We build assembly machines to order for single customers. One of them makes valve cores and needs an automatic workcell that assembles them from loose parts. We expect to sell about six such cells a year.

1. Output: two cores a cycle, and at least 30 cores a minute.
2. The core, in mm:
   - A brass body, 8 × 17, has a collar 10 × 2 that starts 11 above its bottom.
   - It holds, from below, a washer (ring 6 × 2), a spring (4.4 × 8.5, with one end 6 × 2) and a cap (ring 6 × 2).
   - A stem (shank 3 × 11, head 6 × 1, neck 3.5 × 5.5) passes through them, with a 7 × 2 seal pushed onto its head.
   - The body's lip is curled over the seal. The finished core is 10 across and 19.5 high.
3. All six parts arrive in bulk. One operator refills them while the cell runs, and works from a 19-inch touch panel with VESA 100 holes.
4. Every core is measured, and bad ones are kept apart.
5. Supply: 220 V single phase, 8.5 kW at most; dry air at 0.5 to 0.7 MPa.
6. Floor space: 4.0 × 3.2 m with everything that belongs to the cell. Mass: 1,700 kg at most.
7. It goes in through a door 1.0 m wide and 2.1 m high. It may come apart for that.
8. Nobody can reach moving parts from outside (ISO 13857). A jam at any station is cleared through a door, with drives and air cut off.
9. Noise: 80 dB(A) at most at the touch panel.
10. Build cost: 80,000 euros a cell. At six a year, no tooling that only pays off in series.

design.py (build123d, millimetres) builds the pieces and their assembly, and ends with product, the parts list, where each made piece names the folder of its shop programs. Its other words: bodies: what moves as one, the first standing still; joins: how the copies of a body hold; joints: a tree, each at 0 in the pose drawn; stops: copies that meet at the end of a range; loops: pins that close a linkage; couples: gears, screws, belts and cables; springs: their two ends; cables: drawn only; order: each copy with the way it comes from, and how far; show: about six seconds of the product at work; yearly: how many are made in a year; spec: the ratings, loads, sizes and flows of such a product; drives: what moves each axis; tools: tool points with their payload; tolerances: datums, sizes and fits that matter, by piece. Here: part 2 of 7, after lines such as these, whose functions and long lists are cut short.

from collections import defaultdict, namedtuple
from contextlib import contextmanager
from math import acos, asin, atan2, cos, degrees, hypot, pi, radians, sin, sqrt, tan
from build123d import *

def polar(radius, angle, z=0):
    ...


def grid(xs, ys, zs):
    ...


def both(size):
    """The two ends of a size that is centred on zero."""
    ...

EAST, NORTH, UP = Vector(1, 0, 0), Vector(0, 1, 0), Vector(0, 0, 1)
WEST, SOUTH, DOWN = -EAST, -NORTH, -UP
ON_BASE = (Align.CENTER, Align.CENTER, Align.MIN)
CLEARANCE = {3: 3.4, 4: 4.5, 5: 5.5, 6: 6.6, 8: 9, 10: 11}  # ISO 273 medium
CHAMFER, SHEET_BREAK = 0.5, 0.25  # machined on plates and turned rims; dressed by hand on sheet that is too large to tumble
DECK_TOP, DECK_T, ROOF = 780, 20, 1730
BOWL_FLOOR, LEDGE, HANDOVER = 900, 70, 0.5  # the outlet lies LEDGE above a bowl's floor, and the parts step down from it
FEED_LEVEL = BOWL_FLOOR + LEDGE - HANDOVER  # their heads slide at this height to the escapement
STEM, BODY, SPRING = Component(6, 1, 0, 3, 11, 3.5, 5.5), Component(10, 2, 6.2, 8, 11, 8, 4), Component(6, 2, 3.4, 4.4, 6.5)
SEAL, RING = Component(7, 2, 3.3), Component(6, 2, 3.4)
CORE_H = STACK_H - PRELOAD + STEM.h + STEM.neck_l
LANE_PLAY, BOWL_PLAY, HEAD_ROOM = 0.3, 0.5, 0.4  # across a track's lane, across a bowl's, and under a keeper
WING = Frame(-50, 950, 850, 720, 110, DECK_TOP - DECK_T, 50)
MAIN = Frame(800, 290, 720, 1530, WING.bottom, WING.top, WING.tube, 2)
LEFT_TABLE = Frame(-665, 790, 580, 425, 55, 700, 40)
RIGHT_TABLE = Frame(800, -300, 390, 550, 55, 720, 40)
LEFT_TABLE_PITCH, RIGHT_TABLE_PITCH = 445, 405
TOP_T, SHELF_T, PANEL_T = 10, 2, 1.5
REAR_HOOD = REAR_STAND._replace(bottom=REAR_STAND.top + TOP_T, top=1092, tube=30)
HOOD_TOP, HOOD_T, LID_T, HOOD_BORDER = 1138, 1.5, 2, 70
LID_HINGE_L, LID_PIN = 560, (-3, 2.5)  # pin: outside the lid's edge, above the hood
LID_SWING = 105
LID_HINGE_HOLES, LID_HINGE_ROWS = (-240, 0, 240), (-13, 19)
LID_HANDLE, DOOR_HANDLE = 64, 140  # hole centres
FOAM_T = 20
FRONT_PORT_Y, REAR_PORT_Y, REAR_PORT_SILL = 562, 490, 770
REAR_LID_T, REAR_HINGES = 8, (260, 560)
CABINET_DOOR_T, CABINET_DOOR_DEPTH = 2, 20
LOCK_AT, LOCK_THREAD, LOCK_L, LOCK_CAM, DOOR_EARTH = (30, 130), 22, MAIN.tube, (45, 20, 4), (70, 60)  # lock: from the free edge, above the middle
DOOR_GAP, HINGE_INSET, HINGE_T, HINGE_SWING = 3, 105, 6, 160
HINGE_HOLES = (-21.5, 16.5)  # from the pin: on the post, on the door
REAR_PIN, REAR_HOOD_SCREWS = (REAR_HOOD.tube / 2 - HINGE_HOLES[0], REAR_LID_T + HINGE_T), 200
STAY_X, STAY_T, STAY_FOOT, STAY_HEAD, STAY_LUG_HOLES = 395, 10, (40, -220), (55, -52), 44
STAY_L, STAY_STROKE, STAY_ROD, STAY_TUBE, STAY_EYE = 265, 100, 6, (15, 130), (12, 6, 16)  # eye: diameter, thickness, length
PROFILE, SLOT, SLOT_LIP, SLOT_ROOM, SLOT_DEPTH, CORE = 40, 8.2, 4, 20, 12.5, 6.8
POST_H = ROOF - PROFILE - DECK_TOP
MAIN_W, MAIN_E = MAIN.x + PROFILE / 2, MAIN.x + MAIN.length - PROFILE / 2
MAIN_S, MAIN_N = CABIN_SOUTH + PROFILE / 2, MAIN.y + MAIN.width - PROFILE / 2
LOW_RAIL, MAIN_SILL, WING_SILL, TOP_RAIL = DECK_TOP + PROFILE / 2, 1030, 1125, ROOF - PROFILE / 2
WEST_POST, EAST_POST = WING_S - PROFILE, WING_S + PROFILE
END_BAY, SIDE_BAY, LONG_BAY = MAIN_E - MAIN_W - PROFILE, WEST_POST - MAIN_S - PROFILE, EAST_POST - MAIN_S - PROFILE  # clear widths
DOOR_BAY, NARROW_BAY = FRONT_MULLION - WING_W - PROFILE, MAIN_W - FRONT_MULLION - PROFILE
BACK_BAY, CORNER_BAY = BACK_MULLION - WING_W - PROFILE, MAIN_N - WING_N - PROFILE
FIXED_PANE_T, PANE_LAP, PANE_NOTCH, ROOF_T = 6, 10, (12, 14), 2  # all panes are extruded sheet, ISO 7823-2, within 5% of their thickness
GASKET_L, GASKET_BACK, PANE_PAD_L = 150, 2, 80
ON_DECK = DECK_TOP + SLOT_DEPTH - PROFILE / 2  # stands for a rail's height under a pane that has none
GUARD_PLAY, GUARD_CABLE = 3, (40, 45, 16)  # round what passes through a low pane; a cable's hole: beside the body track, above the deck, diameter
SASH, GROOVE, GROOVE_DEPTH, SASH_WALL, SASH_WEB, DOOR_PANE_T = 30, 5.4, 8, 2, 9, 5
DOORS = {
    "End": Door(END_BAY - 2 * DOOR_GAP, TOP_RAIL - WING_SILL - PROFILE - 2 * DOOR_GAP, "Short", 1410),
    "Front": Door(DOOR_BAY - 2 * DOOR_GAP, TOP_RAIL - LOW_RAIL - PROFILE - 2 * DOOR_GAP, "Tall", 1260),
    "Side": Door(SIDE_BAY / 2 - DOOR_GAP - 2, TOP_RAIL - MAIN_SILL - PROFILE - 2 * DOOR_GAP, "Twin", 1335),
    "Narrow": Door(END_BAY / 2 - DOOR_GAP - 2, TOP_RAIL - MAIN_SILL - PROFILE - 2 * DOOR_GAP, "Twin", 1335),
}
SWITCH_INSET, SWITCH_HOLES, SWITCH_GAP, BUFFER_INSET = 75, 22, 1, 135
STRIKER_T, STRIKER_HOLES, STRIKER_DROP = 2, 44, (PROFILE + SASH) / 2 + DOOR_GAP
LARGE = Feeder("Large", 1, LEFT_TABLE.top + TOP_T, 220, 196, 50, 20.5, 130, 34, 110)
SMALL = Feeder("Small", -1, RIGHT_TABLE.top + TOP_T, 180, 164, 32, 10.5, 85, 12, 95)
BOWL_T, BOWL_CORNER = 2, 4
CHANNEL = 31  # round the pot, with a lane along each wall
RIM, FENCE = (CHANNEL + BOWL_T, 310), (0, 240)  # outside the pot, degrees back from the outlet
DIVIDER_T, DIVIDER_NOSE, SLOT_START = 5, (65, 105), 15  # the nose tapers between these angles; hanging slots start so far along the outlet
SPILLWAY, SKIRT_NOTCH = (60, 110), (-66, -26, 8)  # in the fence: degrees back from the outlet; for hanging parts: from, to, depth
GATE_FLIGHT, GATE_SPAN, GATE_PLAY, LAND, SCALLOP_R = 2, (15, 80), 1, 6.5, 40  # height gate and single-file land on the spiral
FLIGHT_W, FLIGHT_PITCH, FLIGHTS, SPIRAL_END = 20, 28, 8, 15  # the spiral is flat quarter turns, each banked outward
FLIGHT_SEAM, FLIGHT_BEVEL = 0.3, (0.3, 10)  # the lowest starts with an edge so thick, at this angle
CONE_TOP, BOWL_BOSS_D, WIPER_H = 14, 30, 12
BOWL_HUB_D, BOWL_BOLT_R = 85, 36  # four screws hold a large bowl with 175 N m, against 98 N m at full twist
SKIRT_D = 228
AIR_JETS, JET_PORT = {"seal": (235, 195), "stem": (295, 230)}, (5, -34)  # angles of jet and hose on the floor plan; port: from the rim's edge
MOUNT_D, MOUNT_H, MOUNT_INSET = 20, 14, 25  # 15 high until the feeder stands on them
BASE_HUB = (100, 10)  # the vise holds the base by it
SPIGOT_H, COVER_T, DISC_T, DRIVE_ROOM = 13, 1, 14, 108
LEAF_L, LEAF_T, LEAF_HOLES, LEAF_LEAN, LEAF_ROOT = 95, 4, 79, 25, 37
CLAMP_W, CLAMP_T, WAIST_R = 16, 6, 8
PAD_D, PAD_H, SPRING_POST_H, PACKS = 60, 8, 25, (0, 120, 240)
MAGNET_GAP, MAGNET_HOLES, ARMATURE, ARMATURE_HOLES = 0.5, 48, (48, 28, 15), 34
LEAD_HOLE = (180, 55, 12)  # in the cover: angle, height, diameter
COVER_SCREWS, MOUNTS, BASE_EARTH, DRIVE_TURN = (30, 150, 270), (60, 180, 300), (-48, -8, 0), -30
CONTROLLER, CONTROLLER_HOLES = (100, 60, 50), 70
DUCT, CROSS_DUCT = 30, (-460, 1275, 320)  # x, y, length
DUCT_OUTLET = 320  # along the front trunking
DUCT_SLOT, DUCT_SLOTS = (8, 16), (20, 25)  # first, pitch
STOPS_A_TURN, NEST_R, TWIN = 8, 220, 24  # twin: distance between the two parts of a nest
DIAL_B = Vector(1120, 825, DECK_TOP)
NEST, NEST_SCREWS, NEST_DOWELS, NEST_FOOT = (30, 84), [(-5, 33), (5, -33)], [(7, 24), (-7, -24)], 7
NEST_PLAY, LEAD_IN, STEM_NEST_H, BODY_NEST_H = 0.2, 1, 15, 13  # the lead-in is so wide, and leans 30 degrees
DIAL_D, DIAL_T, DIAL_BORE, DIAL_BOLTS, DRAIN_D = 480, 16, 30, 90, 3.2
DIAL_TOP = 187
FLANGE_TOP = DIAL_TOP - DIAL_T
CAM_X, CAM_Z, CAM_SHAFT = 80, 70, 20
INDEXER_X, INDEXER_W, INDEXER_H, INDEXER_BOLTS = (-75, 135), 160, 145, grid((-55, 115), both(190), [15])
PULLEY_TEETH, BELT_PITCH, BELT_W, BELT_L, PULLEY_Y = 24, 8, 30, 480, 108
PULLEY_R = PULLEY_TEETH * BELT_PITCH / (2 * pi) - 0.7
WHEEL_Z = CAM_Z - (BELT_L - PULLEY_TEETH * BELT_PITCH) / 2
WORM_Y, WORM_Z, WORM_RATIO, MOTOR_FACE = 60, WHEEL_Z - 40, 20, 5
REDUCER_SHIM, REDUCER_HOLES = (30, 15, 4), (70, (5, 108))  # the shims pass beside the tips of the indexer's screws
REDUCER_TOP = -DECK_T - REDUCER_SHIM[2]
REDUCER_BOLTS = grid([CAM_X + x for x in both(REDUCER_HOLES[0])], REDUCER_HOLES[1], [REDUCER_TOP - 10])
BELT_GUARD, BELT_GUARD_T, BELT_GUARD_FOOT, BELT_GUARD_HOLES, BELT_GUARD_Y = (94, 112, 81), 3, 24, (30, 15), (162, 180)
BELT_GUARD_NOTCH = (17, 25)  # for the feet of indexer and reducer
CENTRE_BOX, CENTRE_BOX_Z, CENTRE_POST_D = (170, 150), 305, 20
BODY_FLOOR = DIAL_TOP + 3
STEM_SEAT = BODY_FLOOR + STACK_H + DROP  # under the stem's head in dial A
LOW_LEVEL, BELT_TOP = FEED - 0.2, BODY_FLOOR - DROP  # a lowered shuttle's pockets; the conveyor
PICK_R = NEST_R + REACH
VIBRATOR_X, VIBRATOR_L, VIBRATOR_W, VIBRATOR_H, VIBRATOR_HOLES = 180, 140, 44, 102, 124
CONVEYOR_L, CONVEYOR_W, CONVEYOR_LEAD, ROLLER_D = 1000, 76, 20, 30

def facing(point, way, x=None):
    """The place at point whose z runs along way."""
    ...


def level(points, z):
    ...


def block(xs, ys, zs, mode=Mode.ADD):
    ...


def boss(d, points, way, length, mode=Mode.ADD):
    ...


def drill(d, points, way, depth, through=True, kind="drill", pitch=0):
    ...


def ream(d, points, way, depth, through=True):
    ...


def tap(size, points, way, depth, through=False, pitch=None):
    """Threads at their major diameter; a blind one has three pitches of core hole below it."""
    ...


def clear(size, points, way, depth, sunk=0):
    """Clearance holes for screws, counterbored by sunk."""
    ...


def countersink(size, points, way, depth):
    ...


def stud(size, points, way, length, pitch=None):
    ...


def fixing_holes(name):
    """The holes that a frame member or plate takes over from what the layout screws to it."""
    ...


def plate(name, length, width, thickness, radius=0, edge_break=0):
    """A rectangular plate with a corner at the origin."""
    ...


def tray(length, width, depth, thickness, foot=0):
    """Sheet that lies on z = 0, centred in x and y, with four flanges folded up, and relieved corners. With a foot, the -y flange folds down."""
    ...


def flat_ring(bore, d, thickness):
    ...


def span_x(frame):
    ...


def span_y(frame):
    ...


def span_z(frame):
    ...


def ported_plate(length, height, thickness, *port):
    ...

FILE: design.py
def make_rear_port_panel():
    return ported_plate(span_y(REAR_HOOD), span_z(REAR_HOOD), PANEL_T, REAR_HOOD.y + REAR_HOOD.width - REAR_HOOD.tube - REAR_PORT_Y, REAR_PORT_SILL, REAR_HOOD.bottom + REAR_HOOD.tube)


def make_rear_lining():
    return plate("Rear lining", span_x(REAR_HOOD), span_z(REAR_HOOD), FOAM_T)


def make_rear_hinge_lining():
    with BuildPart() as lining:
        add(make_rear_lining())
        with BuildSketch():
            with Locations((STAY_X + STAY_T / 2 - REAR_HOOD.tube, span_z(REAR_HOOD))):
                RectangleRounded(2 * STAY_T, -2 * STAY_FOOT[1] - 50, 5)  # passes the gas spring's hanger
        extrude(amount=FOAM_T, mode=Mode.SUBTRACT)
    return lining.part


def make_rear_port_lining():
    return ported_plate(span_y(REAR_HOOD), span_z(REAR_HOOD), FOAM_T, REAR_HOOD.y + REAR_HOOD.width - REAR_HOOD.tube - REAR_PORT_Y, REAR_PORT_SILL, REAR_HOOD.bottom + REAR_HOOD.tube)


def make_rear_lid():
    return plate("Rear lid", REAR_HOOD.length, REAR_HOOD.width - REAR_PIN[0] - DOOR_GAP / 2, REAR_LID_T, 3)


def make_rear_lid_strip():
    return plate("Rear lid strip", REAR_HOOD.length, REAR_PIN[0] - DOOR_GAP / 2, REAR_LID_T, 3)


def stay_bracket(xs, ys, pivot, taper=0):
    """Measured from the rear lid's pin."""
    with BuildPart() as bracket:
        with BuildSketch() as outline:
            Polygon((xs[0], ys[0]), (xs[1], ys[0]), (xs[1] - taper, ys[1]), (xs[0], ys[1]), align=None)
            fillet(outline.vertices(), 3)
        extrude(amount=STAY_T)
        tap(6, level([pivot], STAY_T), DOWN, STAY_T, True)
    return bracket.part


def make_stay_hanger():
    return stay_bracket((REAR_HOOD.tube - REAR_PIN[0], STAY_FOOT[0] + 14), (STAY_FOOT[1] - 12, -REAR_PIN[1] - 3), STAY_FOOT, STAY_FOOT[0] + 4)


def make_stay_lug():
    x, y = STAY_HEAD
    with BuildPart() as lug:
        add(stay_bracket((x - 32, x + 32), (y - 12, -REAR_PIN[1]), STAY_HEAD))
        tap(5, grid([x + dx for dx in both(STAY_LUG_HOLES)], [-REAR_PIN[1]], [STAY_T / 2]), SOUTH, 10)
    return lug.part


def stay_eye(x, way):
    d, thickness, length = STAY_EYE
    boss(d, [(x, 0, -thickness / 2)], UP, thickness)
    block((x, x + way * length), both(8), both(thickness))
    boss(6.1, [(x, 0, -thickness / 2)], UP, thickness, Mode.SUBTRACT)


def make_gas_spring_rod():
    """Rod and tube are drawn extended along x."""
    guide = STAY_L - STAY_EYE[2] - STAY_TUBE[1] + 14
    with BuildPart() as rod:
        stay_eye(0, 1)
        boss(STAY_ROD, [(STAY_EYE[2], 0, 0)], EAST, guide - STAY_EYE[2])
        boss(STAY_TUBE[0] - 2.1, [(guide, 0, 0)], EAST, 8)
    return rod.part


def make_gas_spring_tube():
    d, length = STAY_TUBE
    mouth = STAY_L - STAY_EYE[2] - length
    with BuildPart() as barrel:
        stay_eye(STAY_L, -1)
        boss(d, [(mouth, 0, 0)], EAST, length)
        boss(STAY_ROD + 0.1, [(mouth, 0, 0)], EAST, 14, Mode.SUBTRACT)
        boss(d - 2, [(mouth + 14, 0, 0)], EAST, STAY_STROKE + 8, Mode.SUBTRACT)
    return barrel.part


def lid_hinge_leaf(ys, zs, first):
    """One leaf of a piano hinge whose pin runs along x, with every other knuckle."""
    knuckle = LID_HINGE_L / 7
    with BuildPart() as leaf:
        block(both(LID_HINGE_L), ys, zs)
        boss(5.6, [(k * knuckle - LID_HINGE_L / 2 - 0.1, 0, 0) for k in range(1 - first, 7, 2)], EAST, knuckle + 0.2, Mode.SUBTRACT)
        boss(5, [(k * knuckle - LID_HINGE_L / 2 + 0.1, 0, 0) for k in range(first, 7, 2)], EAST, knuckle - 0.2)
        boss(2.1 if first else 2, [(0.1 - LID_HINGE_L / 2, 0, 0)], EAST, LID_HINGE_L - 0.2, Mode.SUBTRACT if first else Mode.ADD)
        if not first:
            low, high = (tuple(polar(r, LID_SWING) + polar(0.5, LID_SWING + 90))[:2] for r in (4, 8))
            with BuildSketch(Plane.YZ):  # stop lip
                Polygon((-5, zs[1]), (-3, zs[1]), (-3, 1.5), low, high, (-5, high[1]), align=None)
            extrude(amount=LID_HINGE_L / 2, both=True)
        clear(4, grid(LID_HINGE_HOLES, [LID_HINGE_ROWS[first]], [zs[1]]), DOWN, 1)
    return leaf.part


def make_lid_hinge_base():
    return lid_hinge_leaf((-20, 0), (-LID_PIN[1], 1 - LID_PIN[1]), 0)


def make_lid_hinge_flap():
    return lid_hinge_leaf((0, 26), (LID_T - LID_PIN[1], LID_T + 1 - LID_PIN[1]), 1)


def make_hinge_base():
    """The pin runs along y, HINGE_T above the mounting face."""
    with BuildPart() as leaf:
        block((-31, -6.5), both(48), (0, HINGE_T))
        for y in (-24, 10):
            block((-7, 0), (y, y + 14), (0.5, HINGE_T))
            boss(11, [(0, y, HINGE_T)], NORTH, 14)
        boss(5, [(0, -24, HINGE_T)], NORTH, 48)
        clear(5, [(HINGE_HOLES[0], 0, HINGE_T)], DOWN, HINGE_T)
    return leaf.part


def make_hinge_flap():
    with BuildPart() as leaf:
        block((6.5, 26), both(48), (0, HINGE_T))
        block((0, 7), both(19.8), (0.5, HINGE_T))
        boss(11, [(0, -9.9, HINGE_T)], NORTH, 19.8)
        boss(5.1, [(0, -10, HINGE_T)], NORTH, 20, Mode.SUBTRACT)
        clear(5, [(HINGE_HOLES[1], 0, HINGE_T)], DOWN, HINGE_T)
    return leaf.part


def make_black_hinge_base():
    return make_hinge_base()


def make_black_hinge_flap():
    return make_hinge_flap()


def bow_handle(centres, height):
    with BuildPart() as handle:
        with BuildLine():
            FilletPolyline((-centres / 2, 0, 0), (-centres / 2, 0, height), (centres / 2, 0, height), (centres / 2, 0, 0), radius=10)
        with BuildSketch():
            with Locations((-centres / 2, 0)):
                Circle(5)
        sweep()
        tap(5, grid(both(centres), [0], [0]), UP, 11)
    return handle.part


def make_door_handle():
    return bow_handle(DOOR_HANDLE, 32)


def make_lid_handle():
    return bow_handle(LID_HANDLE, 24)


def make_cabinet_catch():
    """Hangs under a rail; its magnet faces +y."""
    with BuildPart() as catch:
        block(both(40), (-10, 4), (-8, 0))
        block(both(40), (-10, MAIN.tube / 2 - CABINET_DOOR_T), (-20, -8))
        clear(5, [(0, -2, -20)], UP, 20)
    return catch.part


def make_lock_housing():
    """Its collar bears on the door at z = 0."""
    with BuildPart() as housing:
        boss(28, [(0, 0, 0)], UP, 5)
        chamfer(housing.edges().sort_by(Axis.Z)[-1], 1.5)
        stud(LOCK_THREAD, [(0, 0, 0)], DOWN, LOCK_L)
        boss(12.1, [(0, 0, 5)], DOWN, LOCK_L + 5, Mode.SUBTRACT)
        boss(16.1, [(0, 0, 5)], DOWN, 12, Mode.SUBTRACT)
        with BuildSketch(Plane.XY.offset(-7)):  # a quarter turn for the barrel's lug
            Circle(7.95)
            with Locations((-1, -1)):
                Rectangle(10, 10, align=Align.MIN, mode=Mode.INTERSECT)
        extrude(amount=-4, mode=Mode.SUBTRACT)
    return housing.part


def make_lock_barrel():
    with BuildPart() as barrel:
        boss(16, [(0, 0, -2)], DOWN, 4.95)
        boss(12, [(0, 0, -2)], DOWN, LOCK_L - 1.9)
        boss(3, [(0, 0, -2)], UP, 6)  # for a 3 mm double-bit key, DIN 43668
        block(both(12), both(2), (-2, 2))
        block((0, 7.7), both(2), (-10.5, -6))
        block(both(8), both(8), (-LOCK_L - LOCK_CAM[2], -LOCK_L))
        tap(6, [(0, 0, -LOCK_L - LOCK_CAM[2])], UP, 14)
    return barrel.part


def make_lock_cam():
    reach, width, thickness = LOCK_CAM
    with BuildPart() as cam:
        with BuildSketch():
            with Locations((reach, 0)):
                RectangleRounded(reach + width / 2, width, 5, align=(Align.MAX, Align.CENTER))
            Rectangle(8.05, 8.05, mode=Mode.SUBTRACT)
        extrude(amount=thickness)
    return cam.part


def make_lock_ring():
    return gland_nut(LOCK_THREAD, 27)


# ---------------------------------------------------------------- Cabins


def profile_section():
    half, floor, lip = PROFILE / 2, PROFILE / 2 - SLOT_DEPTH, PROFILE / 2 - SLOT_LIP
    side = [(half, SLOT / 2), (lip, SLOT / 2), (lip, SLOT_ROOM / 2), (lip - 3, SLOT_ROOM / 2), (floor, 4.5)]
    with BuildSketch() as section:
        RectangleRounded(PROFILE, PROFILE, 2)
        with PolarLocations(0, 4):
            Polygon(*side, *[(x, -y) for x, y in reversed(side)], align=None, mode=Mode.SUBTRACT)
        with GridLocations(30, 30, 2, 2):
            RectangleRounded(6, 6, 1, mode=Mode.SUBTRACT)
        Circle(CORE / 2, mode=Mode.SUBTRACT)
    return section.sketch


def sash_section():
    room, inner = (SASH - SASH_WEB) / 2 - SASH_WALL, SASH / 2 - SASH_WALL
    cell = inner - GROOVE / 2 - SASH_WALL
    with BuildSketch() as section:
        RectangleRounded(SASH, SASH, 1.5)
        with Locations((SASH / 2, 0)):
            Rectangle(2 * GROOVE_DEPTH, GROOVE, mode=Mode.SUBTRACT)
        with Locations((room / 2 - inner, 0)):
            RectangleRounded(room, 2 * inner, 1, mode=Mode.SUBTRACT)
        with Locations(*grid([inner - room / 2], both(2 * inner - cell), [0])):
            RectangleRounded(room, cell, 1, mode=Mode.SUBTRACT)
        Circle(2.5, mode=Mode.SUBTRACT)  # core for M6
    return section.sketch


def extrusion(name, section, length):
    with BuildPart() as bar:
        extrude(section, amount=length)
        fixing_holes(name)
    return bar.part


def make_wing_corner_post():
    return extrusion("Wing corner post", profile_section(), POST_H)


def make_wing_mullion_post():
    return extrusion("Wing mullion post", profile_section(), POST_H)


def make_inner_corner_post():
    return extrusion("Inner corner post", profile_section(), POST_H)


def make_main_corner_post():
    return extrusion("Main corner post", profile_section(), POST_H)


def make_west_side_post():
    return extrusion("West side post", profile_section(), POST_H)


def make_east_side_post():
    return extrusion("East side post", profile_section(), POST_H)


def make_end_rail():
    return extrusion("End rail", profile_section(), END_BAY)


def make_end_base_rail():
    return extrusion("End base rail", profile_section(), END_BAY)


def make_side_rail():
    return extrusion("Side rail", profile_section(), SIDE_BAY)


def make_long_rail():
    return extrusion("Long rail", profile_section(), LONG_BAY)


def make_side_base_rail():
    return extrusion("Side base rail", profile_section(), SIDE_BAY)


def make_door_base_rail():
    return extrusion("Door base rail", profile_section(), DOOR_BAY)


def make_narrow_rail():
    return extrusion("Narrow rail", profile_section(), NARROW_BAY)


def make_back_base_rail():
    return extrusion("Back base rail", profile_section(), BACK_BAY)


def make_corner_rail():
    return extrusion("Corner rail", profile_section(), CORNER_BAY)


def make_roof_cross_rail():
    return extrusion("Roof cross rail", profile_section(), END_BAY)


def make_roof_arm_rail():
    return extrusion("Roof arm rail", profile_section(), END_BAY)


def make_roof_front_rail():
    return extrusion("Roof front rail", profile_section(), WING.length)


def make_roof_back_rail():
    return extrusion("Roof back rail", profile_section(), WING.length)


def make_roof_west_rail():
    return extrusion("Roof west rail", profile_section(), MAIN_N - MAIN_S + PROFILE)


def make_roof_east_rail():
    return extrusion("Roof east rail", profile_section(), MAIN_N - MAIN_S + PROFILE)


def make_profile_cap():
    with BuildPart() as cap:
        with BuildSketch():
            RectangleRounded(PROFILE, PROFILE, 2)
        extrude(amount=3)
        chamfer(cap.edges().group_by(Axis.Z)[-1], 0.8)
        boss(CORE + 0.04, [(0, 0, 0)], DOWN, 8)
    return cap.part


def make_hammer_nut():
    """Drawn turned tight in a slot along x, whose mouth is z = 0."""
    with BuildPart() as nut:
        with BuildSketch(Plane.XY.offset(-SLOT_LIP)):
            RectangleRounded(7.8, 16, 1.5)
        extrude(amount=-3)
        boss(7.8, [(0, 0, -SLOT_LIP)], UP, 3)
        tap(5, [(0, 0, 3 - SLOT_LIP)], DOWN, 6, True)
    return nut.part


def make_pane_gasket():
    """Runs along y, round the edge of a pane that lies toward +x. Its lips are drawn pressed flat."""
    with BuildPart() as gasket:
        block((-GASKET_BACK, PANE_LAP), both(GASKET_L), both(SLOT))
        block((0, PANE_LAP), both(GASKET_L), both(FIXED_PANE_T), Mode.SUBTRACT)
    return gasket.part


def make_pane_pad():
    """Stuck on a pane's upper edge; it keeps the pane down and gives as it grows. Drawn pressed."""
    with BuildPart() as pad:
        block(both(PANE_PAD_L), (0, SLOT_DEPTH - PANE_LAP), (0, FIXED_PANE_T))
    return pad.part


def pane_size(bay, below, above):
    return bay + 2 * PANE_LAP, above - below - PROFILE + SLOT_DEPTH + PANE_LAP


def fixed_pane(*bay):
    """Stands on the floor of the lower rail's slot, and laps into the other three, with room to grow when it is warm."""
    width, height = pane_size(*bay)
    with BuildPart() as pane:
        with BuildSketch():
            Rectangle(width, height, align=Align.MIN)
            with Locations((0, height), (width, height)):
                RectangleRounded(2 * PANE_NOTCH[0], 2 * PANE_NOTCH[1], 4, mode=Mode.SUBTRACT)
        extrude(amount=FIXED_PANE_T)
    return pane.part


def make_narrow_upper_pane():
    return fixed_pane(NARROW_BAY, WING_SILL, TOP_RAIL)


def make_narrow_lower_pane():
    return fixed_pane(NARROW_BAY, LOW_RAIL, WING_SILL)


def make_back_pane():
    return fixed_pane(BACK_BAY, LOW_RAIL, TOP_RAIL)


def make_corner_pane():
    return fixed_pane(CORNER_BAY, LOW_RAIL, TOP_RAIL)


def make_end_pane():
    return fixed_pane(END_BAY, MAIN_SILL, TOP_RAIL)


def make_side_upper_pane():
    return fixed_pane(LONG_BAY, MAIN_SILL, TOP_RAIL)


def make_side_lower_pane():
    return fixed_pane(SIDE_BAY, LOW_RAIL, MAIN_SILL)


def low_guard(a, b, below, ways, holes=()):
    """A low pane from post a to post b, notched from below for each way: a point on it, its heading, width and top. Holes are given alike."""
    a, b = Vector(a), Vector(b)
    along, floor = (b - a).normalized(), below + PROFILE / 2 - SLOT_DEPTH
    slant = lambda angle: along.cross(polar(1, angle)).Z
    crossing = lambda point, angle: round((point - a).cross(polar(1, angle)).Z / slant(angle)) - PROFILE / 2 + PANE_LAP
    with BuildPart() as guard:
        add(fixed_pane((b - a).length - PROFILE, below, MAIN_SILL))
        with BuildSketch():
            for point, angle, width, top in ways:
                room = width + 2 * GUARD_PLAY + FIXED_PANE_T * abs(along.dot(polar(1, angle)))
                with Locations((crossing(point, angle), 0)):
                    RectangleRounded(round(room / abs(slant(angle))), 2 * round(top + GUARD_PLAY - floor), 3)
            for point, angle, d, z in holes:
                with Locations((crossing(point, angle), z - floor)):
                    Circle(d / 2)
        extrude(amount=FIXED_PANE_T, mode=Mode.SUBTRACT)
    return guard.part


def track_way(part):
    return *track_line(part)[:2], VIBRATOR_W, FEED_LEVEL + BODY.h + BODY.neck_l


def make_west_guard():
    return low_guard((MAIN_W, WEST_POST), (MAIN_W, MAIN_S), ON_DECK, [track_way("cap")])


def make_south_guard():
    return low_guard((MAIN_W, MAIN_S), (MAIN_E, MAIN_S), LOW_RAIL, [track_way("spring"), track_way("washer")])


def make_east_guard():
    (start, angle, _), (beside, z, d) = track_line("body"), GUARD_CABLE
    return low_guard((MAIN_E, MAIN_S), (MAIN_E, EAST_POST), ON_DECK, [track_way("body")], [(start + polar(beside, angle + 90), angle, d, DECK_TOP + z)])


def make_north_guard():
    return low_guard((MAIN_E, MAIN_N), (MAIN_W, MAIN_N), LOW_RAIL, [(DIAL_B + polar(PICK_R, 45), 90, CONVEYOR_W + 16, DECK_TOP + BELT_TOP + CORE_H)])


def make_wing_roof():
    return plate("Wing roof", WING.length, WING.width, ROOF_T, 2, SHEET_BREAK)


def make_main_roof():
    return plate("Main roof", MAIN.length, MAIN_N - MAIN_S + PROFILE, ROOF_T, 2, SHEET_BREAK)


def make_short_hinge_stile():
    return extrusion("Short hinge stile", sash_section(), DOORS["End"].height)


def make_short_left_stile():
    return extrusion("Short left stile", sash_section(), DOORS["End"].height)


def make_tall_hinge_stile():
    return extrusion("Tall hinge stile", sash_section(), DOORS["Front"].height)


def make_tall_right_stile():
    return extrusion("Tall right stile", sash_section(), DOORS["Front"].height)


def make_twin_hinge_stile():
    return extrusion("Twin hinge stile", sash_section(), DOORS["Side"].height)


def make_twin_left_stile():
    return extrusion("Twin left stile", sash_section(), DOORS["Side"].height)


def make_twin_right_stile():
    return extrusion("Twin right stile", sash_section(), DOORS["Side"].height)


def make_end_door_rail():
    return extrusion("End door rail", sash_section(), DOORS["End"].width - 2 * SASH)


def make_front_door_rail():
    return extrusion("Front door rail", sash_section(), DOORS["Front"].width - 2 * SASH)


def make_side_door_rail():
    return extrusion("Side door rail", sash_section(), DOORS["Side"].width - 2 * SASH)


def make_narrow_door_rail():
    return extrusion("Narrow door rail", sash_section(), DOORS["Narrow"].width - 2 * SASH)


def door_pane(kind):
    edge = 2 * (SASH - GROOVE_DEPTH) + 2
    return plate(f"{kind} door pane", DOORS[kind].width - edge, DOORS[kind].height - edge, DOOR_PANE_T, 2)


def make_end_door_pane():
    return door_pane("End")


def make_front_door_pane():
    return door_pane("Front")


def make_side_door_pane():
    return door_pane("Side")


def make_narrow_door_pane():
    return door_pane("Narrow")


def door_fitting(width, nose, holes):
    """Screwed to the inner face of a roof rail, which is z = 0; it hangs along -y."""
    with BuildPart() as fitting:
        block(both(width), (-STRIKER_DROP - 11, 14), (-12, 0))
        fillet(fitting.edges().filter_by(Axis.Z), 3)
        block(both(30), [y - STRIKER_DROP for y in both(18)], (0, nose))
        clear(5, grid(holes, [0], [0]), DOWN, 12)
    return fitting.part


def make_door_switch():
    return door_fitting(40, PROFILE - SASH - STRIKER_T - SWITCH_GAP, both(SWITCH_HOLES))


def make_door_stop():
    with BuildPart() as stop:
        add(door_fitting(36, PROFILE - SASH, [0]))
        for x in (-18, 10):  # lugs in the slot keep it from turning
            block((x, x + 8), both(8), (0, 2))
    return stop.part


def make_door_striker():
    with BuildPart() as striker:
        with BuildSketch():
            RectangleRounded(STRIKER_HOLES + 12, 18, 2)
        extrude(amount=STRIKER_T)
        clear(4, grid(both(STRIKER_HOLES), [0], [0]), UP, STRIKER_T)
    return striker.part


# ---------------------------------------------------------------- Bowl feeders


def leaf_place(feeder):
    """The middle of a leaf spring over the drive's base: x radial, z square to the leaf."""
    return facing((LEAF_ROOT + feeder.leaf_w / 2, 0, DRIVE_ROOM / 2), (0, -feeder.hand * cos(radians(LEAF_LEAN)), sin(radians(LEAF_LEAN))), EAST)


def leaf_bolts(feeder, z):
    return grid(both(feeder.leaf_w - CLAMP_W), [-feeder.hand * LEAF_HOLES / 2], [z])


def base_height(feeder):
    return BOWL_FLOOR - DISC_T - DRIVE_ROOM - MOUNT_H - feeder.table


def drive_casting(feeder, rim, stock=0):
    """A disc below z = 0, whose edge runs through rim, with a central pad and three leaning spring posts."""
    middle, s = LEAF_ROOT + feeder.leaf_w / 2, feeder.hand
    with BuildPart() as post:
        for z, front, back, draft in ((0, -25.5, 6, 1.6), (SPRING_POST_H, -14, 4, 0)):
            with BuildSketch(Plane.XY.offset(z)):
                with Locations((middle, s * (front + back) / 2)):
                    RectangleRounded(feeder.leaf_w + draft, back - front, 1.5)
        loft()
    with BuildPart() as casting:
        with BuildSketch(Plane.XZ):
            Polygon((0, rim[0][1]), *rim, (PAD_D / 2 - 1, 0), (PAD_D / 2 - 1.5, PAD_H + stock), (0, PAD_H + stock), align=None)
        revolve(axis=Axis.Z)
        with PolarLocations(0, len(PACKS)):
            add(post.part)
        top = casting.faces().filter_by(Plane.XY).filter_by_position(Axis.Z, -0.1, 0.1)[0]
        fillet([edge for wire in top.inner_wires() for edge in wire.edges()], 3)
    return casting.part


def base_rim(feeder, stock=0):
    """From below; with stock for machining it is drafted from its widest point."""
    spigot, radius, under, (hub_d, hub_h) = feeder.cover_d / 2 - COVER_T - 0.1, feeder.base_d / 2, -base_height(feeder), BASE_HUB
    return [(hub_d / 2 + 0.7 * stock, under - hub_h - stock), (hub_d / 2 + stock, under - stock), (radius + stock, under - stock), (radius + 1.3 * stock, under + 2),
            (radius + stock, stock - SPIGOT_H), (spigot + 1.3 * stock, stock - SPIGOT_H), (spigot + stock, 0)]


def disc_rim(feeder, stock=0):
    radius = feeder.cover_d / 2 - 3
    return [(radius + stock, -DISC_T - stock), (radius + 1.3 * stock, 1 - DISC_T), (radius + stock, 0)]


def spring_seats(feeder):
    for angle in PACKS:
        place = Rot(0, 0, angle) * leaf_place(feeder)
        with Locations(place * Pos(0, 0, -LEAF_T / 2)):
            Box(feeder.leaf_w + 6, LEAF_L + 4, 6, align=ON_BASE, mode=Mode.SUBTRACT)
        tap(6, [(place * Pos(p)).position for p in leaf_bolts(feeder, -LEAF_T / 2)], -Plane(place).z_dir, 13)


def drive_base(feeder):
    with BuildPart() as base:
        add(drive_casting(feeder, base_rim(feeder)))
        chamfer(base.edges().filter_by(GeomType.CIRCLE).group_by(SortBy.RADIUS)[-1], CHAMFER)
        spring_seats(feeder)
        tap(6, grid([0], both(MAGNET_HOLES), [PAD_H]), DOWN, 14)
        tap(6, [BASE_EARTH], DOWN, 12)
        tap(6, [polar(feeder.base_d / 2 - MOUNT_INSET, a, -base_height(feeder)) for a in MOUNTS], UP, 14)
        for angle in COVER_SCREWS:
            tap(4, [polar(base_rim(feeder)[-1][0], angle, -SPIGOT_H / 2)], -polar(1, angle), 9)
    return base.part


def top_disc(feeder):
    """Drawn lugs up, as it is cast."""
    with BuildPart() as disc:
        add(drive_casting(feeder, disc_rim(feeder)))
        spring_seats(feeder)
        tap(10, [(0, 0, -DISC_T)], UP, DISC_T + PAD_H, True)
        if feeder is LARGE:
            tap(6, [polar(BOWL_BOLT_R, a, -DISC_T) for a in MOUNTS], UP, DISC_T, True)
        countersink(5, grid(both(ARMATURE_HOLES), [0], [-DISC_T]), UP, DISC_T + PAD_H)
    return disc.part


def spring_strip(feeder, length, thickness, rows):
    with BuildPart() as strip:
        with BuildSketch():
            RectangleRounded(feeder.leaf_w, length, 2)
        extrude(amount=thickness)
        drill(7, grid(both(feeder.leaf_w - CLAMP_W), rows, [thickness]), DOWN, thickness)
    return strip.part


def leaf_spring(feeder):
    """Waisted between its clamps, since the bowl's twist also bends it edgewise; the waist's width tunes the drive."""
    with BuildPart() as leaf:
        add(spring_strip(feeder, LEAF_L, LEAF_T, both(LEAF_HOLES)))
        with BuildSketch():
            with GridLocations(feeder.leaf_w + feeder.waist, 0, 2, 1):
                RectangleRounded(feeder.leaf_w, LEAF_L - 2 * CLAMP_W - 2, WAIST_R)
        extrude(amount=LEAF_T, mode=Mode.SUBTRACT)
    return leaf.part


def rolled_ring(d, thickness, height):
    """Rolled from strip; the seam lies on +x."""
    return flat_ring(d - 2 * thickness, d, height)


def drive_cover(feeder):
    angle, z, d = LEAD_HOLE
    with BuildPart() as cover:
        add(rolled_ring(feeder.cover_d, COVER_T, SPIGOT_H + DRIVE_ROOM + DISC_T - 3))
        drill(d, [polar(feeder.cover_d / 2, angle, z)], -polar(1, angle), 2 * COVER_T)
        for angle in COVER_SCREWS:
            clear(4, [polar(feeder.cover_d / 2, angle, SPIGOT_H / 2)], -polar(1, angle), 2 * COVER_T)
    return cover.part


def bowl_bolts(z):
    return [polar(BOWL_BOLT_R, a + DRIVE_TURN, z) for a in MOUNTS]


def bowl_pot(feeder):
    with BuildPart() as pot:
        with BuildSketch(Plane.XZ) as section:
            Polygon((5.5, 0), (feeder.pot + BOWL_T, 0), (feeder.pot + BOWL_T, LEDGE - BOWL_T), (feeder.pot, LEDGE - BOWL_T), (feeder.pot, BOWL_T), (5.5, BOWL_T), align=None)
            fillet(section.vertices().sort_by_distance((feeder.pot, BOWL_T))[0], BOWL_CORNER)
            fillet(section.vertices().sort_by_distance((feeder.pot + BOWL_T, 0))[0], BOWL_CORNER + BOWL_T)
        revolve(axis=Axis.Z)
        if feeder is LARGE:
            clear(6, bowl_bolts(0), UP, BOWL_T)
    return pot.part


def flight_slope(feeder):
    """A flight hangs from its level upper end; its inner edge drops a quarter of the pitch."""
    return degrees(asin(FLIGHT_PITCH / 4 / (feeder.pot - FLIGHT_W)))


def cone_line(feeder):
    """The underside of the bowl's conical floor, from the bolt outward. The lowest flight's foot lies along it."""
    fall, rim = tan(radians(flight_slope(feeder))), feeder.pot - 0.3
    apex = LEDGE - FLIGHT_PITCH * (FLIGHTS - 1) / 4 - 2 * BOWL_T - 0.2
    return [(5.5, CONE_TOP), ((apex - CONE_TOP) / fall, CONE_TOP), (rim, apex - rim * fall)]


def bowl_cone(feeder):
    hole, knee, rim = cone_line(feeder)
    slope = atan2(knee[1] - rim[1], rim[0] - knee[0])
    with BuildPart() as cone:
        with BuildSketch(Plane.XZ):
            Polygon(hole, knee, rim, (rim[0] + BOWL_T * sin(slope), rim[1] + BOWL_T * cos(slope)), *[(r, z + BOWL_T) for r, z in (knee, hole)], align=None)
        revolve(axis=Axis.Z)
        if feeder is LARGE:
            clear(6, bowl_bolts(CONE_TOP + BOWL_T), DOWN, BOWL_T)
    return cone.part


def bowl_spacer(d):
    with BuildPart() as spacer:
        Cylinder(d / 2, CONE_TOP - BOWL_T, align=ON_BASE)
        chamfer(spacer.edges().filter_by(GeomType.CIRCLE), 0.5)
        clear(10, [(0, 0, CONE_TOP - BOWL_T)], DOWN, CONE_TOP - BOWL_T)
    return spacer.part


def make_bowl_boss():
    return bowl_spacer(BOWL_BOSS_D)


def make_bowl_hub():
    with BuildPart() as hub:
        add(bowl_spacer(BOWL_HUB_D))
        clear(6, bowl_bolts(CONE_TOP - BOWL_T), DOWN, CONE_TOP - BOWL_T)
    return hub.part

def bowl_flight(feeder, lowest=False):
    edge, angle = FLIGHT_BEVEL
    with BuildPart() as flight:
        with BuildSketch():
            Circle(feeder.pot - 0.04)
            Circle(feeder.pot - FLIGHT_W, mode=Mode.SUBTRACT)
            with Locations((FLIGHT_SEAM + feeder.pot / 2, feeder.hand * (FLIGHT_SEAM + feeder.pot / 2))):
                Rectangle(feeder.pot, feeder.pot, mode=Mode.INTERSECT)
        extrude(amount=BOWL_T)
        if lowest:
            with BuildSketch(Plane.XZ):
                Polygon((FLIGHT_SEAM, edge), (FLIGHT_SEAM + (BOWL_T - edge) / tan(radians(angle)), BOWL_T), (FLIGHT_SEAM, BOWL_T), align=None)
            extrude(amount=feeder.pot, both=True, mode=Mode.SUBTRACT)
    return flight.part


def narrow_flight(feeder):
    """A scallop leaves a land for one file along the wall; what lies abreast or across falls back into the pot."""
    with BuildPart() as flight:
        add(bowl_flight(feeder))
        boss(2 * SCALLOP_R, [polar(feeder.pot - LAND - SCALLOP_R, 45 * feeder.hand)], UP, BOWL_T, Mode.SUBTRACT)
    return flight.part


def height_gate(feeder):
    """Lies over a flight. Its slanted edge pushes off what stands on end or rides on another part."""
    end, start = (feeder.hand * angle for angle in GATE_SPAN)
    wall, inner = feeder.pot - 0.04, feeder.pot - FLIGHT_W - 4
    with BuildPart() as gate:
        with BuildSketch():
            with BuildLine():
                ThreePointArc(polar(wall, start), polar(wall, (start + end) / 2), polar(wall, end))
                Polyline(polar(wall, end), polar(inner, end), polar(wall - 0.5, start), polar(wall, start))
            make_face()
        extrude(amount=BOWL_T, dir=UP)
    return gate.part


def lying_height(item):
    return item.d if item.shank_l else item.h


def outlet_pitch(item):
    return CHANNEL - item.d - BOWL_PLAY


def wiper_line(feeder):
    """Leads the parts off the top flight into the lanes: the radius that its face is tangent to, its length, and the angle that it spans."""
    inner, outer = feeder.pot - FLIGHT_W + BOWL_T, feeder.pot + BOWL_T
    return inner, round(sqrt(outer**2 - inner**2)), degrees(acos(inner / outer))


def bowl_ledge(feeder, hanging):
    """Over a slot, the shank of a lying part swings down, and it goes on hanging by its head. A flat ring bridges the slot."""
    width = CHANNEL + 2 * BOWL_T
    with BuildPart() as ledge:
        with BuildSketch():
            Circle(feeder.pot + width)
            with Locations((feeder.tongue / 2, feeder.hand * (feeder.pot + width / 2))):
                Rectangle(feeder.tongue, width)
            Circle(feeder.pot, mode=Mode.SUBTRACT)
        extrude(amount=BOWL_T)
        chamfer(ledge.edges().group_by(Axis.Z)[-1], SHEET_BREAK)
        with BuildSketch():  # the slots keep their upper edges, which carry the heads
            with Locations(*grid([feeder.tongue], [feeder.hand * (feeder.pot + width / 2 + y) for y in both(outlet_pitch(hanging))], [0])):
                SlotOverall(2 * (feeder.tongue - SLOT_START), hanging.shank_d + LANE_PLAY)
        extrude(amount=BOWL_T, mode=Mode.SUBTRACT)
        chamfer(ledge.edges().group_by(Axis.Z)[0], SHEET_BREAK)
    return ledge.part


def bowl_divider(feeder, item):
    """Leaves a lane one part wide along each wall. The outer one fills first; the nose leads its overflow into the inner one."""
    s, middle, half = feeder.hand, feeder.pot + BOWL_T + CHANNEL / 2, CHANNEL / 2 - item.d - BOWL_PLAY
    inner, outer, (root, tip) = middle - half, middle + half, DIVIDER_NOSE
    back = lambda radius, angle: polar(radius, s * (90 + angle))
    with BuildPart() as divider:
        with BuildSketch():
            with BuildLine():
                Polyline(back(inner, 0), (feeder.tongue, s * inner), (feeder.tongue, s * outer), back(outer, 0))
                ThreePointArc(back(outer, 0), back(outer, root), back(outer, tip))
                Line(back(outer, tip), back(outer - 1, tip))
                ThreePointArc(back(outer - 1, tip), back(middle - half / 3, (root + tip) / 2), back(inner, root))
                ThreePointArc(back(inner, root), back(inner, root / 2), back(inner, 0))
            make_face()
        extrude(amount=DIVIDER_T, dir=UP)
    return divider.part


def wall_notch(start, end, z, height):
    """Cuts a rolled wall away between two angles."""
    with Locations(Pos(0, 0, z) * Rot(0, 0, min(start, end))):
        Cylinder(SKIRT_D, height, abs(end - start), align=None, mode=Mode.SUBTRACT)


def bowl_wall(feeder, inside, wrap, height, edge_break=0):
    """Strip rolled through wrap degrees, which runs out straight along the outlet."""
    y = feeder.hand * (feeder.pot + inside + BOWL_T / 2)
    with BuildPart() as wall:
        with BuildSketch(Plane.YZ) as section:
            with Locations((y, height / 2)):
                Rectangle(BOWL_T, height)
            if edge_break:
                chamfer(section.vertices(), edge_break)
        revolve(axis=Axis((0, 0, 0), UP * feeder.hand), revolution_arc=wrap)
        extrude(section.sketch, amount=feeder.tongue)
    return wall.part


def spillway_height(feeder):
    return (BODY if feeder is LARGE else SPRING).d + GATE_PLAY


def bowl_fence(feeder, height):
    """Beside the divider's nose it has a spillway, through which what neither lane takes falls back into the pot."""
    with BuildPart() as fence:
        add(bowl_wall(feeder, *FENCE, height))
        wall_notch(*(feeder.hand * (90 + angle) for angle in SPILLWAY), 0, spillway_height(feeder))
    return fence.part


def make_large_drive_base():
    return drive_base(LARGE)


def make_small_drive_base():
    return drive_base(SMALL)


def make_large_top_disc():
    return top_disc(LARGE)


def make_small_top_disc():
    return top_disc(SMALL)


def make_large_leaf_spring():
    return leaf_spring(LARGE)


def make_small_leaf_spring():
    return leaf_spring(SMALL)


def make_large_clamp_bar():
    return spring_strip(LARGE, CLAMP_W, CLAMP_T, [0])


def make_small_clamp_bar():
    return spring_strip(SMALL, CLAMP_W, CLAMP_T, [0])


def make_large_drive_cover():
    return drive_cover(LARGE)


def make_small_drive_cover():
    return drive_cover(SMALL)


def make_large_bowl():
    return bowl_pot(LARGE)


def make_small_bowl():
    return bowl_pot(SMALL)


def make_large_bowl_cone():
    return bowl_cone(LARGE)


def make_small_bowl_cone():
    return bowl_cone(SMALL)


def make_large_flight():
    return bowl_flight(LARGE)


def make_small_flight():
    return bowl_flight(SMALL)


def make_large_first_flight():
    return bowl_flight(LARGE, True)


def make_small_first_flight():
    return bowl_flight(SMALL, True)


def make_large_narrow_flight():
    return narrow_flight(LARGE)


def make_small_narrow_flight():
    return narrow_flight(SMALL)


def make_large_height_gate():
    return height_gate(LARGE)


def make_small_height_gate():
    return height_gate(SMALL)


def make_large_wiper():
    return plate("Large wiper", wiper_line(LARGE)[1], WIPER_H, BOWL_T)


def make_small_wiper():
    return plate("Small wiper", wiper_line(SMALL)[1], WIPER_H, BOWL_T)


def make_large_ledge():
    return bowl_ledge(LARGE, STEM)


def make_small_ledge():
    return bowl_ledge(SMALL, SPRING)


def make_body_ledge():
    return bowl_ledge(LARGE, BODY)


def make_large_rim():
    return bowl_wall(LARGE, *RIM, LARGE.rim_h - 6, SHEET_BREAK)


def make_air_jet():
    """Clipped over a large bowl's rim, whose outer edge is the origin; it blows heaped parts toward the spillway."""
    with BuildPart() as jet:
        block((-6, 10), both(24), (-10, 4))
        block((0, 10), both(24), (-22, 0))
        fillet(jet.edges().filter_by(Axis.Y).group_by(Axis.Z)[-1], 2)
        with BuildSketch():
            with Locations((-LARGE.pot - RIM[0] - BOWL_T, 0)):
                Circle(LARGE.pot + RIM[0] + BOWL_T)
                Circle(LARGE.pot + RIM[0], mode=Mode.SUBTRACT)
        extrude(amount=-10, mode=Mode.SUBTRACT)
        boss(9, [(JET_PORT[0], 0, JET_PORT[1])], UP, 12)  # push-in fitting
        boss(1.5, [(-6, 0, -7)], EAST, 2, Mode.SUBTRACT)
    return jet.part


def make_small_rim():
    return bowl_wall(SMALL, *RIM, SMALL.rim_h)


def make_large_fence():
    return bowl_fence(LARGE, LARGE.rim_h + 6)


def make_small_fence():
    return bowl_fence(SMALL, SMALL.rim_h)


def make_large_divider():
    return bowl_divider(LARGE, RING)


def make_seal_divider():
    return bowl_divider(LARGE, SEAL)


def make_body_divider():
    return bowl_divider(LARGE, BODY)


def make_small_divider():
    return bowl_divider(SMALL, RING)


def make_bowl_skirt():
    start, end, depth = SKIRT_NOTCH
    with BuildPart() as skirt:
        add(rolled_ring(SKIRT_D, BOWL_T, LEDGE - BOWL_T))
        wall_notch(start, end, LEDGE - BOWL_T - depth, depth)
    return skirt.part


def make_armature():
    length, width, thickness = ARMATURE
    with BuildPart() as armature:
        with BuildSketch():
            RectangleRounded(length, width, 2)
        extrude(amount=thickness)
        tap(5, grid(both(ARMATURE_HOLES), [0], [thickness]), DOWN, thickness, True)
    return armature.part


def make_drive_magnet():
    length, width, thickness = ARMATURE
    height = DRIVE_ROOM - 2 * PAD_H - thickness - MAGNET_GAP
    with BuildPart() as magnet:
        boss(PAD_D, [(0, 0, 0)], UP, 8)  # stand
        block(both(length), both(width), (8, height))  # E core
        for x in (-16, 8):
            block((x, x + 8), both(width), (height - 6, height), Mode.SUBTRACT)
        with BuildSketch(Plane.XY.offset(24)):
            RectangleRounded(32, 36, 3)
        extrude(amount=height - 30)  # potted coil
        clear(6, grid([0], both(MAGNET_HOLES), [8]), DOWN, 8)
    return magnet.part


def make_rubber_mount():
    with BuildPart() as mount:
        boss(MOUNT_D, [(0, 0, 0)], UP, MOUNT_H)
        stud(6, [(0, 0, MOUNT_H)], UP, 12)
        stud(6, [(0, 0, 0)], DOWN, 18)
    return mount.part


def make_controller():
    """Its sockets and mains switch face -x."""
    length, width, height = CONTROLLER
    with BuildPart() as case:
        block(both(length), both(width), (0, height))
        fillet(case.edges().filter_by(Axis.X).group_by(Axis.Z)[-1], 3)
        block(both(30), both(CONTROLLER_HOLES + 12), (0, 2))
        block((-38, 38), both(width - 14), (height - 0.8, height), Mode.SUBTRACT)  # keypad
        block((14, 32), both(32), (height - 1, height))  # display
        boss(14, [(-14, 0, height - 1)], UP, 6)
        boss(18, grid([-length / 2], (-15, 15), [15]), WEST, 16)
        boss(12, [(length / 2, 0, 15)], EAST, 8)
        clear(4, grid([0], both(CONTROLLER_HOLES), [2]), DOWN, 2)
    return case.part


def make_controller_rocker():
    with BuildPart() as rocker:
        block((-CONTROLLER[0] / 2 - 7, -CONTROLLER[0] / 2), (2, 24), (31, 46))
        chamfer(rocker.edges().group_by(Axis.X)[0], 2)
    return rocker.part


def duct(length, *notch):
    """Slotted trunking with its lid, along x; a notch is broken out for a cable."""
    with BuildPart() as trunking:
        with BuildSketch(Plane.YZ):
            RectangleRounded(DUCT, DUCT, 2)
            Rectangle(DUCT - 4, DUCT - 4, mode=Mode.SUBTRACT)
        extrude(amount=length)
        with Locations(*grid(range(DUCT_SLOTS[0], int(length) - 10, DUCT_SLOTS[1]), [1 - DUCT / 2], [0])):
            Box(DUCT_SLOT[0], 3, DUCT_SLOT[1], mode=Mode.SUBTRACT)
        if notch:
            block(*notch, Mode.SUBTRACT)
    return trunking.part


def make_left_duct():
    return duct(LEFT_TABLE_PITCH + LEFT_TABLE.width + DUCT, (4, DUCT - 2), both(16), (-DUCT, 0))


def make_front_duct():
    return duct(LEFT_TABLE.length, [DUCT_OUTLET + x for x in both(30)], (-DUCT, 0), both(16))


def make_cross_duct():
    return duct(CROSS_DUCT[2])


def make_right_duct():
    return duct(RIGHT_TABLE_PITCH + RIGHT_TABLE.length)


# ---------------------------------------------------------------- Dials and their drives


def nest_points(offsets, z):
    return [Vector(NEST_R + x, y, z).rotate(Axis.Z, k * 360 / STOPS_A_TURN) for k in range(STOPS_A_TURN) for x, y in offsets]


def dial_bolts(z):
    return [polar(DIAL_BOLTS / 2, 60 * k, z) for k in range(6)]


def make_dial():
    with BuildPart() as dial:
        with BuildSketch():
            Circle(DIAL_D / 2)
        extrude(amount=DIAL_T)
        ream(DIAL_BORE, [(0, 0, DIAL_T)], DOWN, DIAL_T)  # H7 on the turret's spigot
        clear(8, dial_bolts(DIAL_T), DOWN, DIAL_T)
        ream(8.02, [polar(DIAL_BOLTS / 2, 30, DIAL_T)], DOWN, DIAL_T)
        tap(5, nest_points(NEST_SCREWS, DIAL_T), DOWN, DIAL_T, True)
        ream(3.98, nest_points(NEST_DOWELS, DIAL_T), DOWN, DIAL_T)
        drill(DRAIN_D, nest_points([(0, y) for y in both(TWIN)], DIAL_T), DOWN, DIAL_T)  # under the nests' drains
    return dial.part


def nest(item, height, floor, drain):
    """Two parts stand on the floors of their pockets, with their heads clear of its top."""
    d = item.shank_d + NEST_PLAY
    with BuildPart() as part:
        with BuildSketch():
            RectangleRounded(*NEST, 4)
        extrude(amount=height)
        drill(d, grid([0], both(TWIN), [height]), DOWN, height - floor, False, "counterbore")
        with Locations(*[facing(p, DOWN) for p in grid([0], both(TWIN), [height])]):
            Cone(d / 2 + LEAD_IN, d / 2, LEAD_IN / tan(radians(30)), align=ON_BASE, mode=Mode.SUBTRACT)
        drill(drain, grid([0], both(TWIN), [height]), DOWN, height)  # lets swarf and grease out
        clear(5, level(NEST_SCREWS, height), DOWN, height, height - NEST_FOOT)
        ream(4.02, level(NEST_DOWELS, height), DOWN, height)
    return part.part


def make_stem_nest():
    return nest(STEM, STEM_NEST_H, STEM_SEAT - STEM.shank_l - DIAL_TOP, 1.5)


def make_twin_nest():
    return nest(BODY, BODY_NEST_H, BODY_FLOOR - DIAL_TOP, DRAIN_D)


def make_indexer_housing():
    (x0, x1), wall = INDEXER_X, 10
    with BuildPart() as housing:
        block(INDEXER_X, both(INDEXER_W), (0, INDEXER_H))
        fillet(housing.edges().filter_by(Axis.Z), 8)
        block(INDEXER_X, both(210), (0, 15))
        boss(70, [(CAM_X, -INDEXER_W / 2 - 6, CAM_Z)], NORTH, INDEXER_W + 12)  # bearing caps with lip seals
        boss(22, grid([x0], [0], (45, 115)), WEST, 6)  # sight glass and filler
        block((x0 + wall, x1 - wall), both(INDEXER_W - 40), (22, INDEXER_H - 25), Mode.SUBTRACT)  # oil bath
        boss(CAM_SHAFT + 0.2, [(CAM_X, -100, CAM_Z)], NORTH, 200, Mode.SUBTRACT)
        boss(47, [(CAM_X, -75, CAM_Z)], NORTH, 150, Mode.SUBTRACT)
        boss(50.2, [(0, 0, 4)], UP, INDEXER_H, Mode.SUBTRACT)
        boss(80, [(0, 0, 6)], UP, INDEXER_H - 15, Mode.SUBTRACT)
        boss(CENTRE_POST_D, [(0, 0, 0)], UP, CENTRE_BOX_Z)
        stud(16, [(0, 0, CENTRE_BOX_Z)], UP, 16)
        boss(10, [(0, 0, 0)], UP, CENTRE_BOX_Z + 16, Mode.SUBTRACT)
        clear(10, INDEXER_BOLTS, DOWN, 15)
        tap(4, grid([CAM_X - 50], [-INDEXER_W / 2], (CAM_Z - 10, CAM_Z + 10)), NORTH, 10)
    return housing.part


def taper_bearing(bore, d, width):
    with BuildPart() as bearing:
        boss(d, [(0, 0, 0)], UP, width)
        boss(bore, [(0, 0, 0)], UP, width, Mode.SUBTRACT)
        chamfer(bearing.edges().filter_by(GeomType.CIRCLE), 1)
    return bearing.part


def make_cam_bearing():
    return taper_bearing(CAM_SHAFT + 0.05, 47, 15)


def make_turret_bearing():
    return taper_bearing(50.05, 80, 16)


def shaft_key(z, side):
    block((CAM_X - 3, CAM_X + 3), (PULLEY_Y + 2, PULLEY_Y + 44), (z, z + side * (CAM_SHAFT / 2 + 2.5)))  # DIN 6885, 6 x 6


def make_indexer_cam():
    """Globoidal cam on its shaft; the rib is left undrawn"""
    with BuildPart() as cam:
        with BuildSketch(Plane.XY.offset(CAM_Z)):
            with Locations((CAM_X - 20, 0)):
                Rectangle(40, 64)
            Circle(51.5, mode=Mode.SUBTRACT)
        revolve(axis=Axis((CAM_X, 0, CAM_Z), NORTH))
        boss(27, [(CAM_X, -59.95, CAM_Z)], NORTH, 119.9)
        boss(CAM_SHAFT, [(CAM_X, -104, CAM_Z)], NORTH, 104 + PULLEY_Y + 46)
        shaft_key(CAM_Z, 1)
    return cam.part


def make_indexer_turret():
    with BuildPart() as turret:
        boss(50, [(0, 0, 6)], UP, FLANGE_TOP - 6)
        boss(70, [(0, 0, 22.05)], UP, INDEXER_H - 47.1)
        boss(120, [(0, 0, INDEXER_H + 1)], UP, FLANGE_TOP - INDEXER_H - 1)
        boss(DIAL_BORE - 0.02, [(0, 0, FLANGE_TOP)], UP, 12)
        chamfer(turret.edges().sort_by(Axis.Z)[-1], 1)
        for k in range(STOPS_A_TURN):  # cam rollers
            way = polar(1, (k + 0.5) * 360 / STOPS_A_TURN)
            boss(16, [way * 30 + UP * CAM_Z], way, 20)
        boss(CENTRE_POST_D + 1, [(0, 0, 0)], UP, DIAL_TOP, Mode.SUBTRACT)
        tap(8, dial_bolts(FLANGE_TOP), DOWN, 16, True)
        boss(8, [polar(DIAL_BOLTS / 2, 30, FLANGE_TOP)], DOWN, 12, Mode.SUBTRACT)
    return turret.part


def make_amplifier_box():
    side, height = CENTRE_BOX
    with BuildPart() as box:
        with BuildSketch():
            RectangleRounded(side, side, 5)
        extrude(amount=height)
        block(both(side - 5), both(side - 5), (2, height - 2), Mode.SUBTRACT)
        boss(30, [(0, 0, 0)], UP, 20)
        for x in range(-48, 48, 12):  # fibre amplifiers
            block((x, x + 10), (20, 80), (2, 36))
        tap(16, [(0, 0, 0)], UP, 20, True)
    return box.part


def make_dwell_flag():
    """Its lobe stands before the switch while the dial rests."""
    with BuildPart() as flag:
        with BuildSketch() as outline:
            Circle(20)
            with Locations((-20, 0)):
                Rectangle(32, 22)
            fillet(outline.vertices().filter_by_position(Axis.X, -40, -5), 3.5)
        extrude(amount=12)
        ream(CAM_SHAFT + 0.02, [(0, 0, 12)], DOWN, 12)
        tap(6, [(20, 0, 6)], WEST, 11, True)
    return flag.part


def make_dwell_switch():
    with BuildPart() as switch:
        block((-8, 12), (-24, 0), both(32))
        fillet(switch.edges().filter_by(Axis.Y), 2)
        clear(4, grid([0], [-24], both(20)), NORTH, 24)
    return switch.part


def toothed_pulley(limiter):
    with BuildPart() as pulley:
        with BuildSketch(Plane.XY.offset(14)):
            Circle(PULLEY_R)
            with PolarLocations(PULLEY_R - 0.9, PULLEY_TEETH):
                Circle(2.6, mode=Mode.SUBTRACT)
        extrude(amount=BELT_W + 2)
        boss(44, [(0, 0, 0)], UP, 14)
        if limiter:  # without flanges, so that it slides into the hanging belt
            boss(54, [(0, 0, BELT_W + 16)], UP, 18)
        else:
            boss(68, grid([0], [0], (12, BELT_W + 16)), UP, 2)
        boss(CAM_SHAFT + 0.02, [(0, 0, 0)], UP, 70, Mode.SUBTRACT)
        block((0, CAM_SHAFT / 2 + 2.8), both(6.02), (0, 70), Mode.SUBTRACT)
        tap(6, [(22, 0, 6)], WEST, 9.5, True)
    return pulley.part


def make_cam_pulley():
    return toothed_pulley(False)


def make_limiter_pulley():
    return toothed_pulley(True)


def make_toothed_belt():
    """Its teeth are left undrawn"""
    with BuildPart() as belt:
        with BuildSketch():
            SlotCenterToCenter(CAM_Z - WHEEL_Z, 2 * PULLEY_R + 4.6)
            SlotCenterToCenter(CAM_Z - WHEEL_Z, 2 * PULLEY_R + 0.04, mode=Mode.SUBTRACT)
        extrude(amount=BELT_W)
    return belt.part


def make_belt_guard():
    (length, width, depth), (pitch, inset) = BELT_GUARD, BELT_GUARD_HOLES
    with BuildPart() as guard:
        add(tray(*BELT_GUARD, BELT_GUARD_T, BELT_GUARD_FOOT))
        block(both(length), (-width / 2, BELT_GUARD_NOTCH[0] - width / 2), (depth - BELT_GUARD_NOTCH[1], depth), Mode.SUBTRACT)
        clear(5, grid(both(pitch), [-width / 2], [-inset]), NORTH, BELT_GUARD_T)
    return guard.part


def make_reducer_shim():
    """Its thickness is chosen to tension the belt; with the shims drawn out, the belt is slack."""
    length, width, thickness = REDUCER_SHIM
    with BuildPart() as shim:
        with BuildSketch():
            RectangleRounded(length, width, 2)
            with Locations((-length / 2, 0)):
                SlotCenterToCenter(length, CLEARANCE[8], mode=Mode.SUBTRACT)
        extrude(amount=thickness)
    return shim.part


def motor_bolts(x):
    """IEC 71 B5: four holes on 130."""
    return [Vector(x, WORM_Y + p.X, WORM_Z + p.Y) for p in (polar(65, 45 + 90 * k) for k in range(4))]


def make_reducer_housing():
    worm = lambda x: [(x, WORM_Y, WORM_Z)]
    with BuildPart() as housing:
        block((CAM_X - 50, CAM_X + 50), (WORM_Y - 38, WORM_Y + 38), (WORM_Z - 30, REDUCER_TOP - 10))
        fillet(housing.edges().filter_by(Axis.Y).group_by(Axis.Z)[0], 12)
        block((CAM_X - 50, CAM_X + 50), (-6, 118), (REDUCER_TOP - 10, REDUCER_TOP))
        boss(70, worm(MOTOR_FACE), EAST, 30)
        boss(160, worm(MOTOR_FACE), EAST, 12)
        boss(110.05, worm(MOTOR_FACE), EAST, 4, Mode.SUBTRACT)
        boss(24.1, worm(MOTOR_FACE), EAST, 115, Mode.SUBTRACT)
        boss(62, [(CAM_X, WORM_Y - 14, WHEEL_Z)], NORTH, 28, Mode.SUBTRACT)
        boss(CAM_SHAFT + 0.1, [(CAM_X, WORM_Y - 32, WHEEL_Z)], NORTH, 80, Mode.SUBTRACT)
        clear(8, REDUCER_BOLTS, UP, 10)
        clear(8, motor_bolts(MOTOR_FACE), EAST, 12)
    return housing.part


def make_reducer_worm():
    with BuildPart() as worm:
        boss(24, [(MOTOR_FACE + 4, WORM_Y, WORM_Z)], EAST, 110.9)
        boss(14.02, [(MOTOR_FACE, WORM_Y, WORM_Z)], EAST, 32, Mode.SUBTRACT)
        block((MOTOR_FACE, MOTOR_FACE + 32), (WORM_Y - 2.52, WORM_Y + 2.52), (WORM_Z - 9.3, WORM_Z), Mode.SUBTRACT)
    return worm.part


def make_reducer_wheel():
    with BuildPart() as wheel:
        boss(55, [(CAM_X, WORM_Y - 13.9, WHEEL_Z)], NORTH, 27.8)
        boss(CAM_SHAFT, [(CAM_X, WORM_Y - 30, WHEEL_Z)], NORTH, PULLEY_Y + 76 - WORM_Y)
        shaft_key(WHEEL_Z, -1)
    return wheel.part


def make_motor_stator():
    """IEC 71 B5: the flange lies on z = 0, the terminal box faces +x."""
    with BuildPart() as motor:
        with BuildSketch(Plane.XY.offset(-30)):
            Circle(58)
            with PolarLocations(62, 20):
                Rectangle(14, 3)
        extrude(amount=-128)
        boss(138, [(0, 0, -158)], DOWN, 55)  # fan cowl
        fillet(motor.edges().sort_by(Axis.Z)[0], 8)
        boss(107, [(0, 0, 0)], DOWN, 30)
        boss(160, [(0, 0, 0)], DOWN, 10)
        boss(110, [(0, 0, 0)], UP, 3.5)
        block((50, 112), both(80), (-125, -35))
        boss(14.1, [(0, 0, 4)], DOWN, 190, Mode.SUBTRACT)
        boss(66, [(0, 0, -45)], DOWN, 90, Mode.SUBTRACT)
        drill(10, [polar(65, 45 + 90 * k) for k in range(4)], DOWN, 10)
    return motor.part
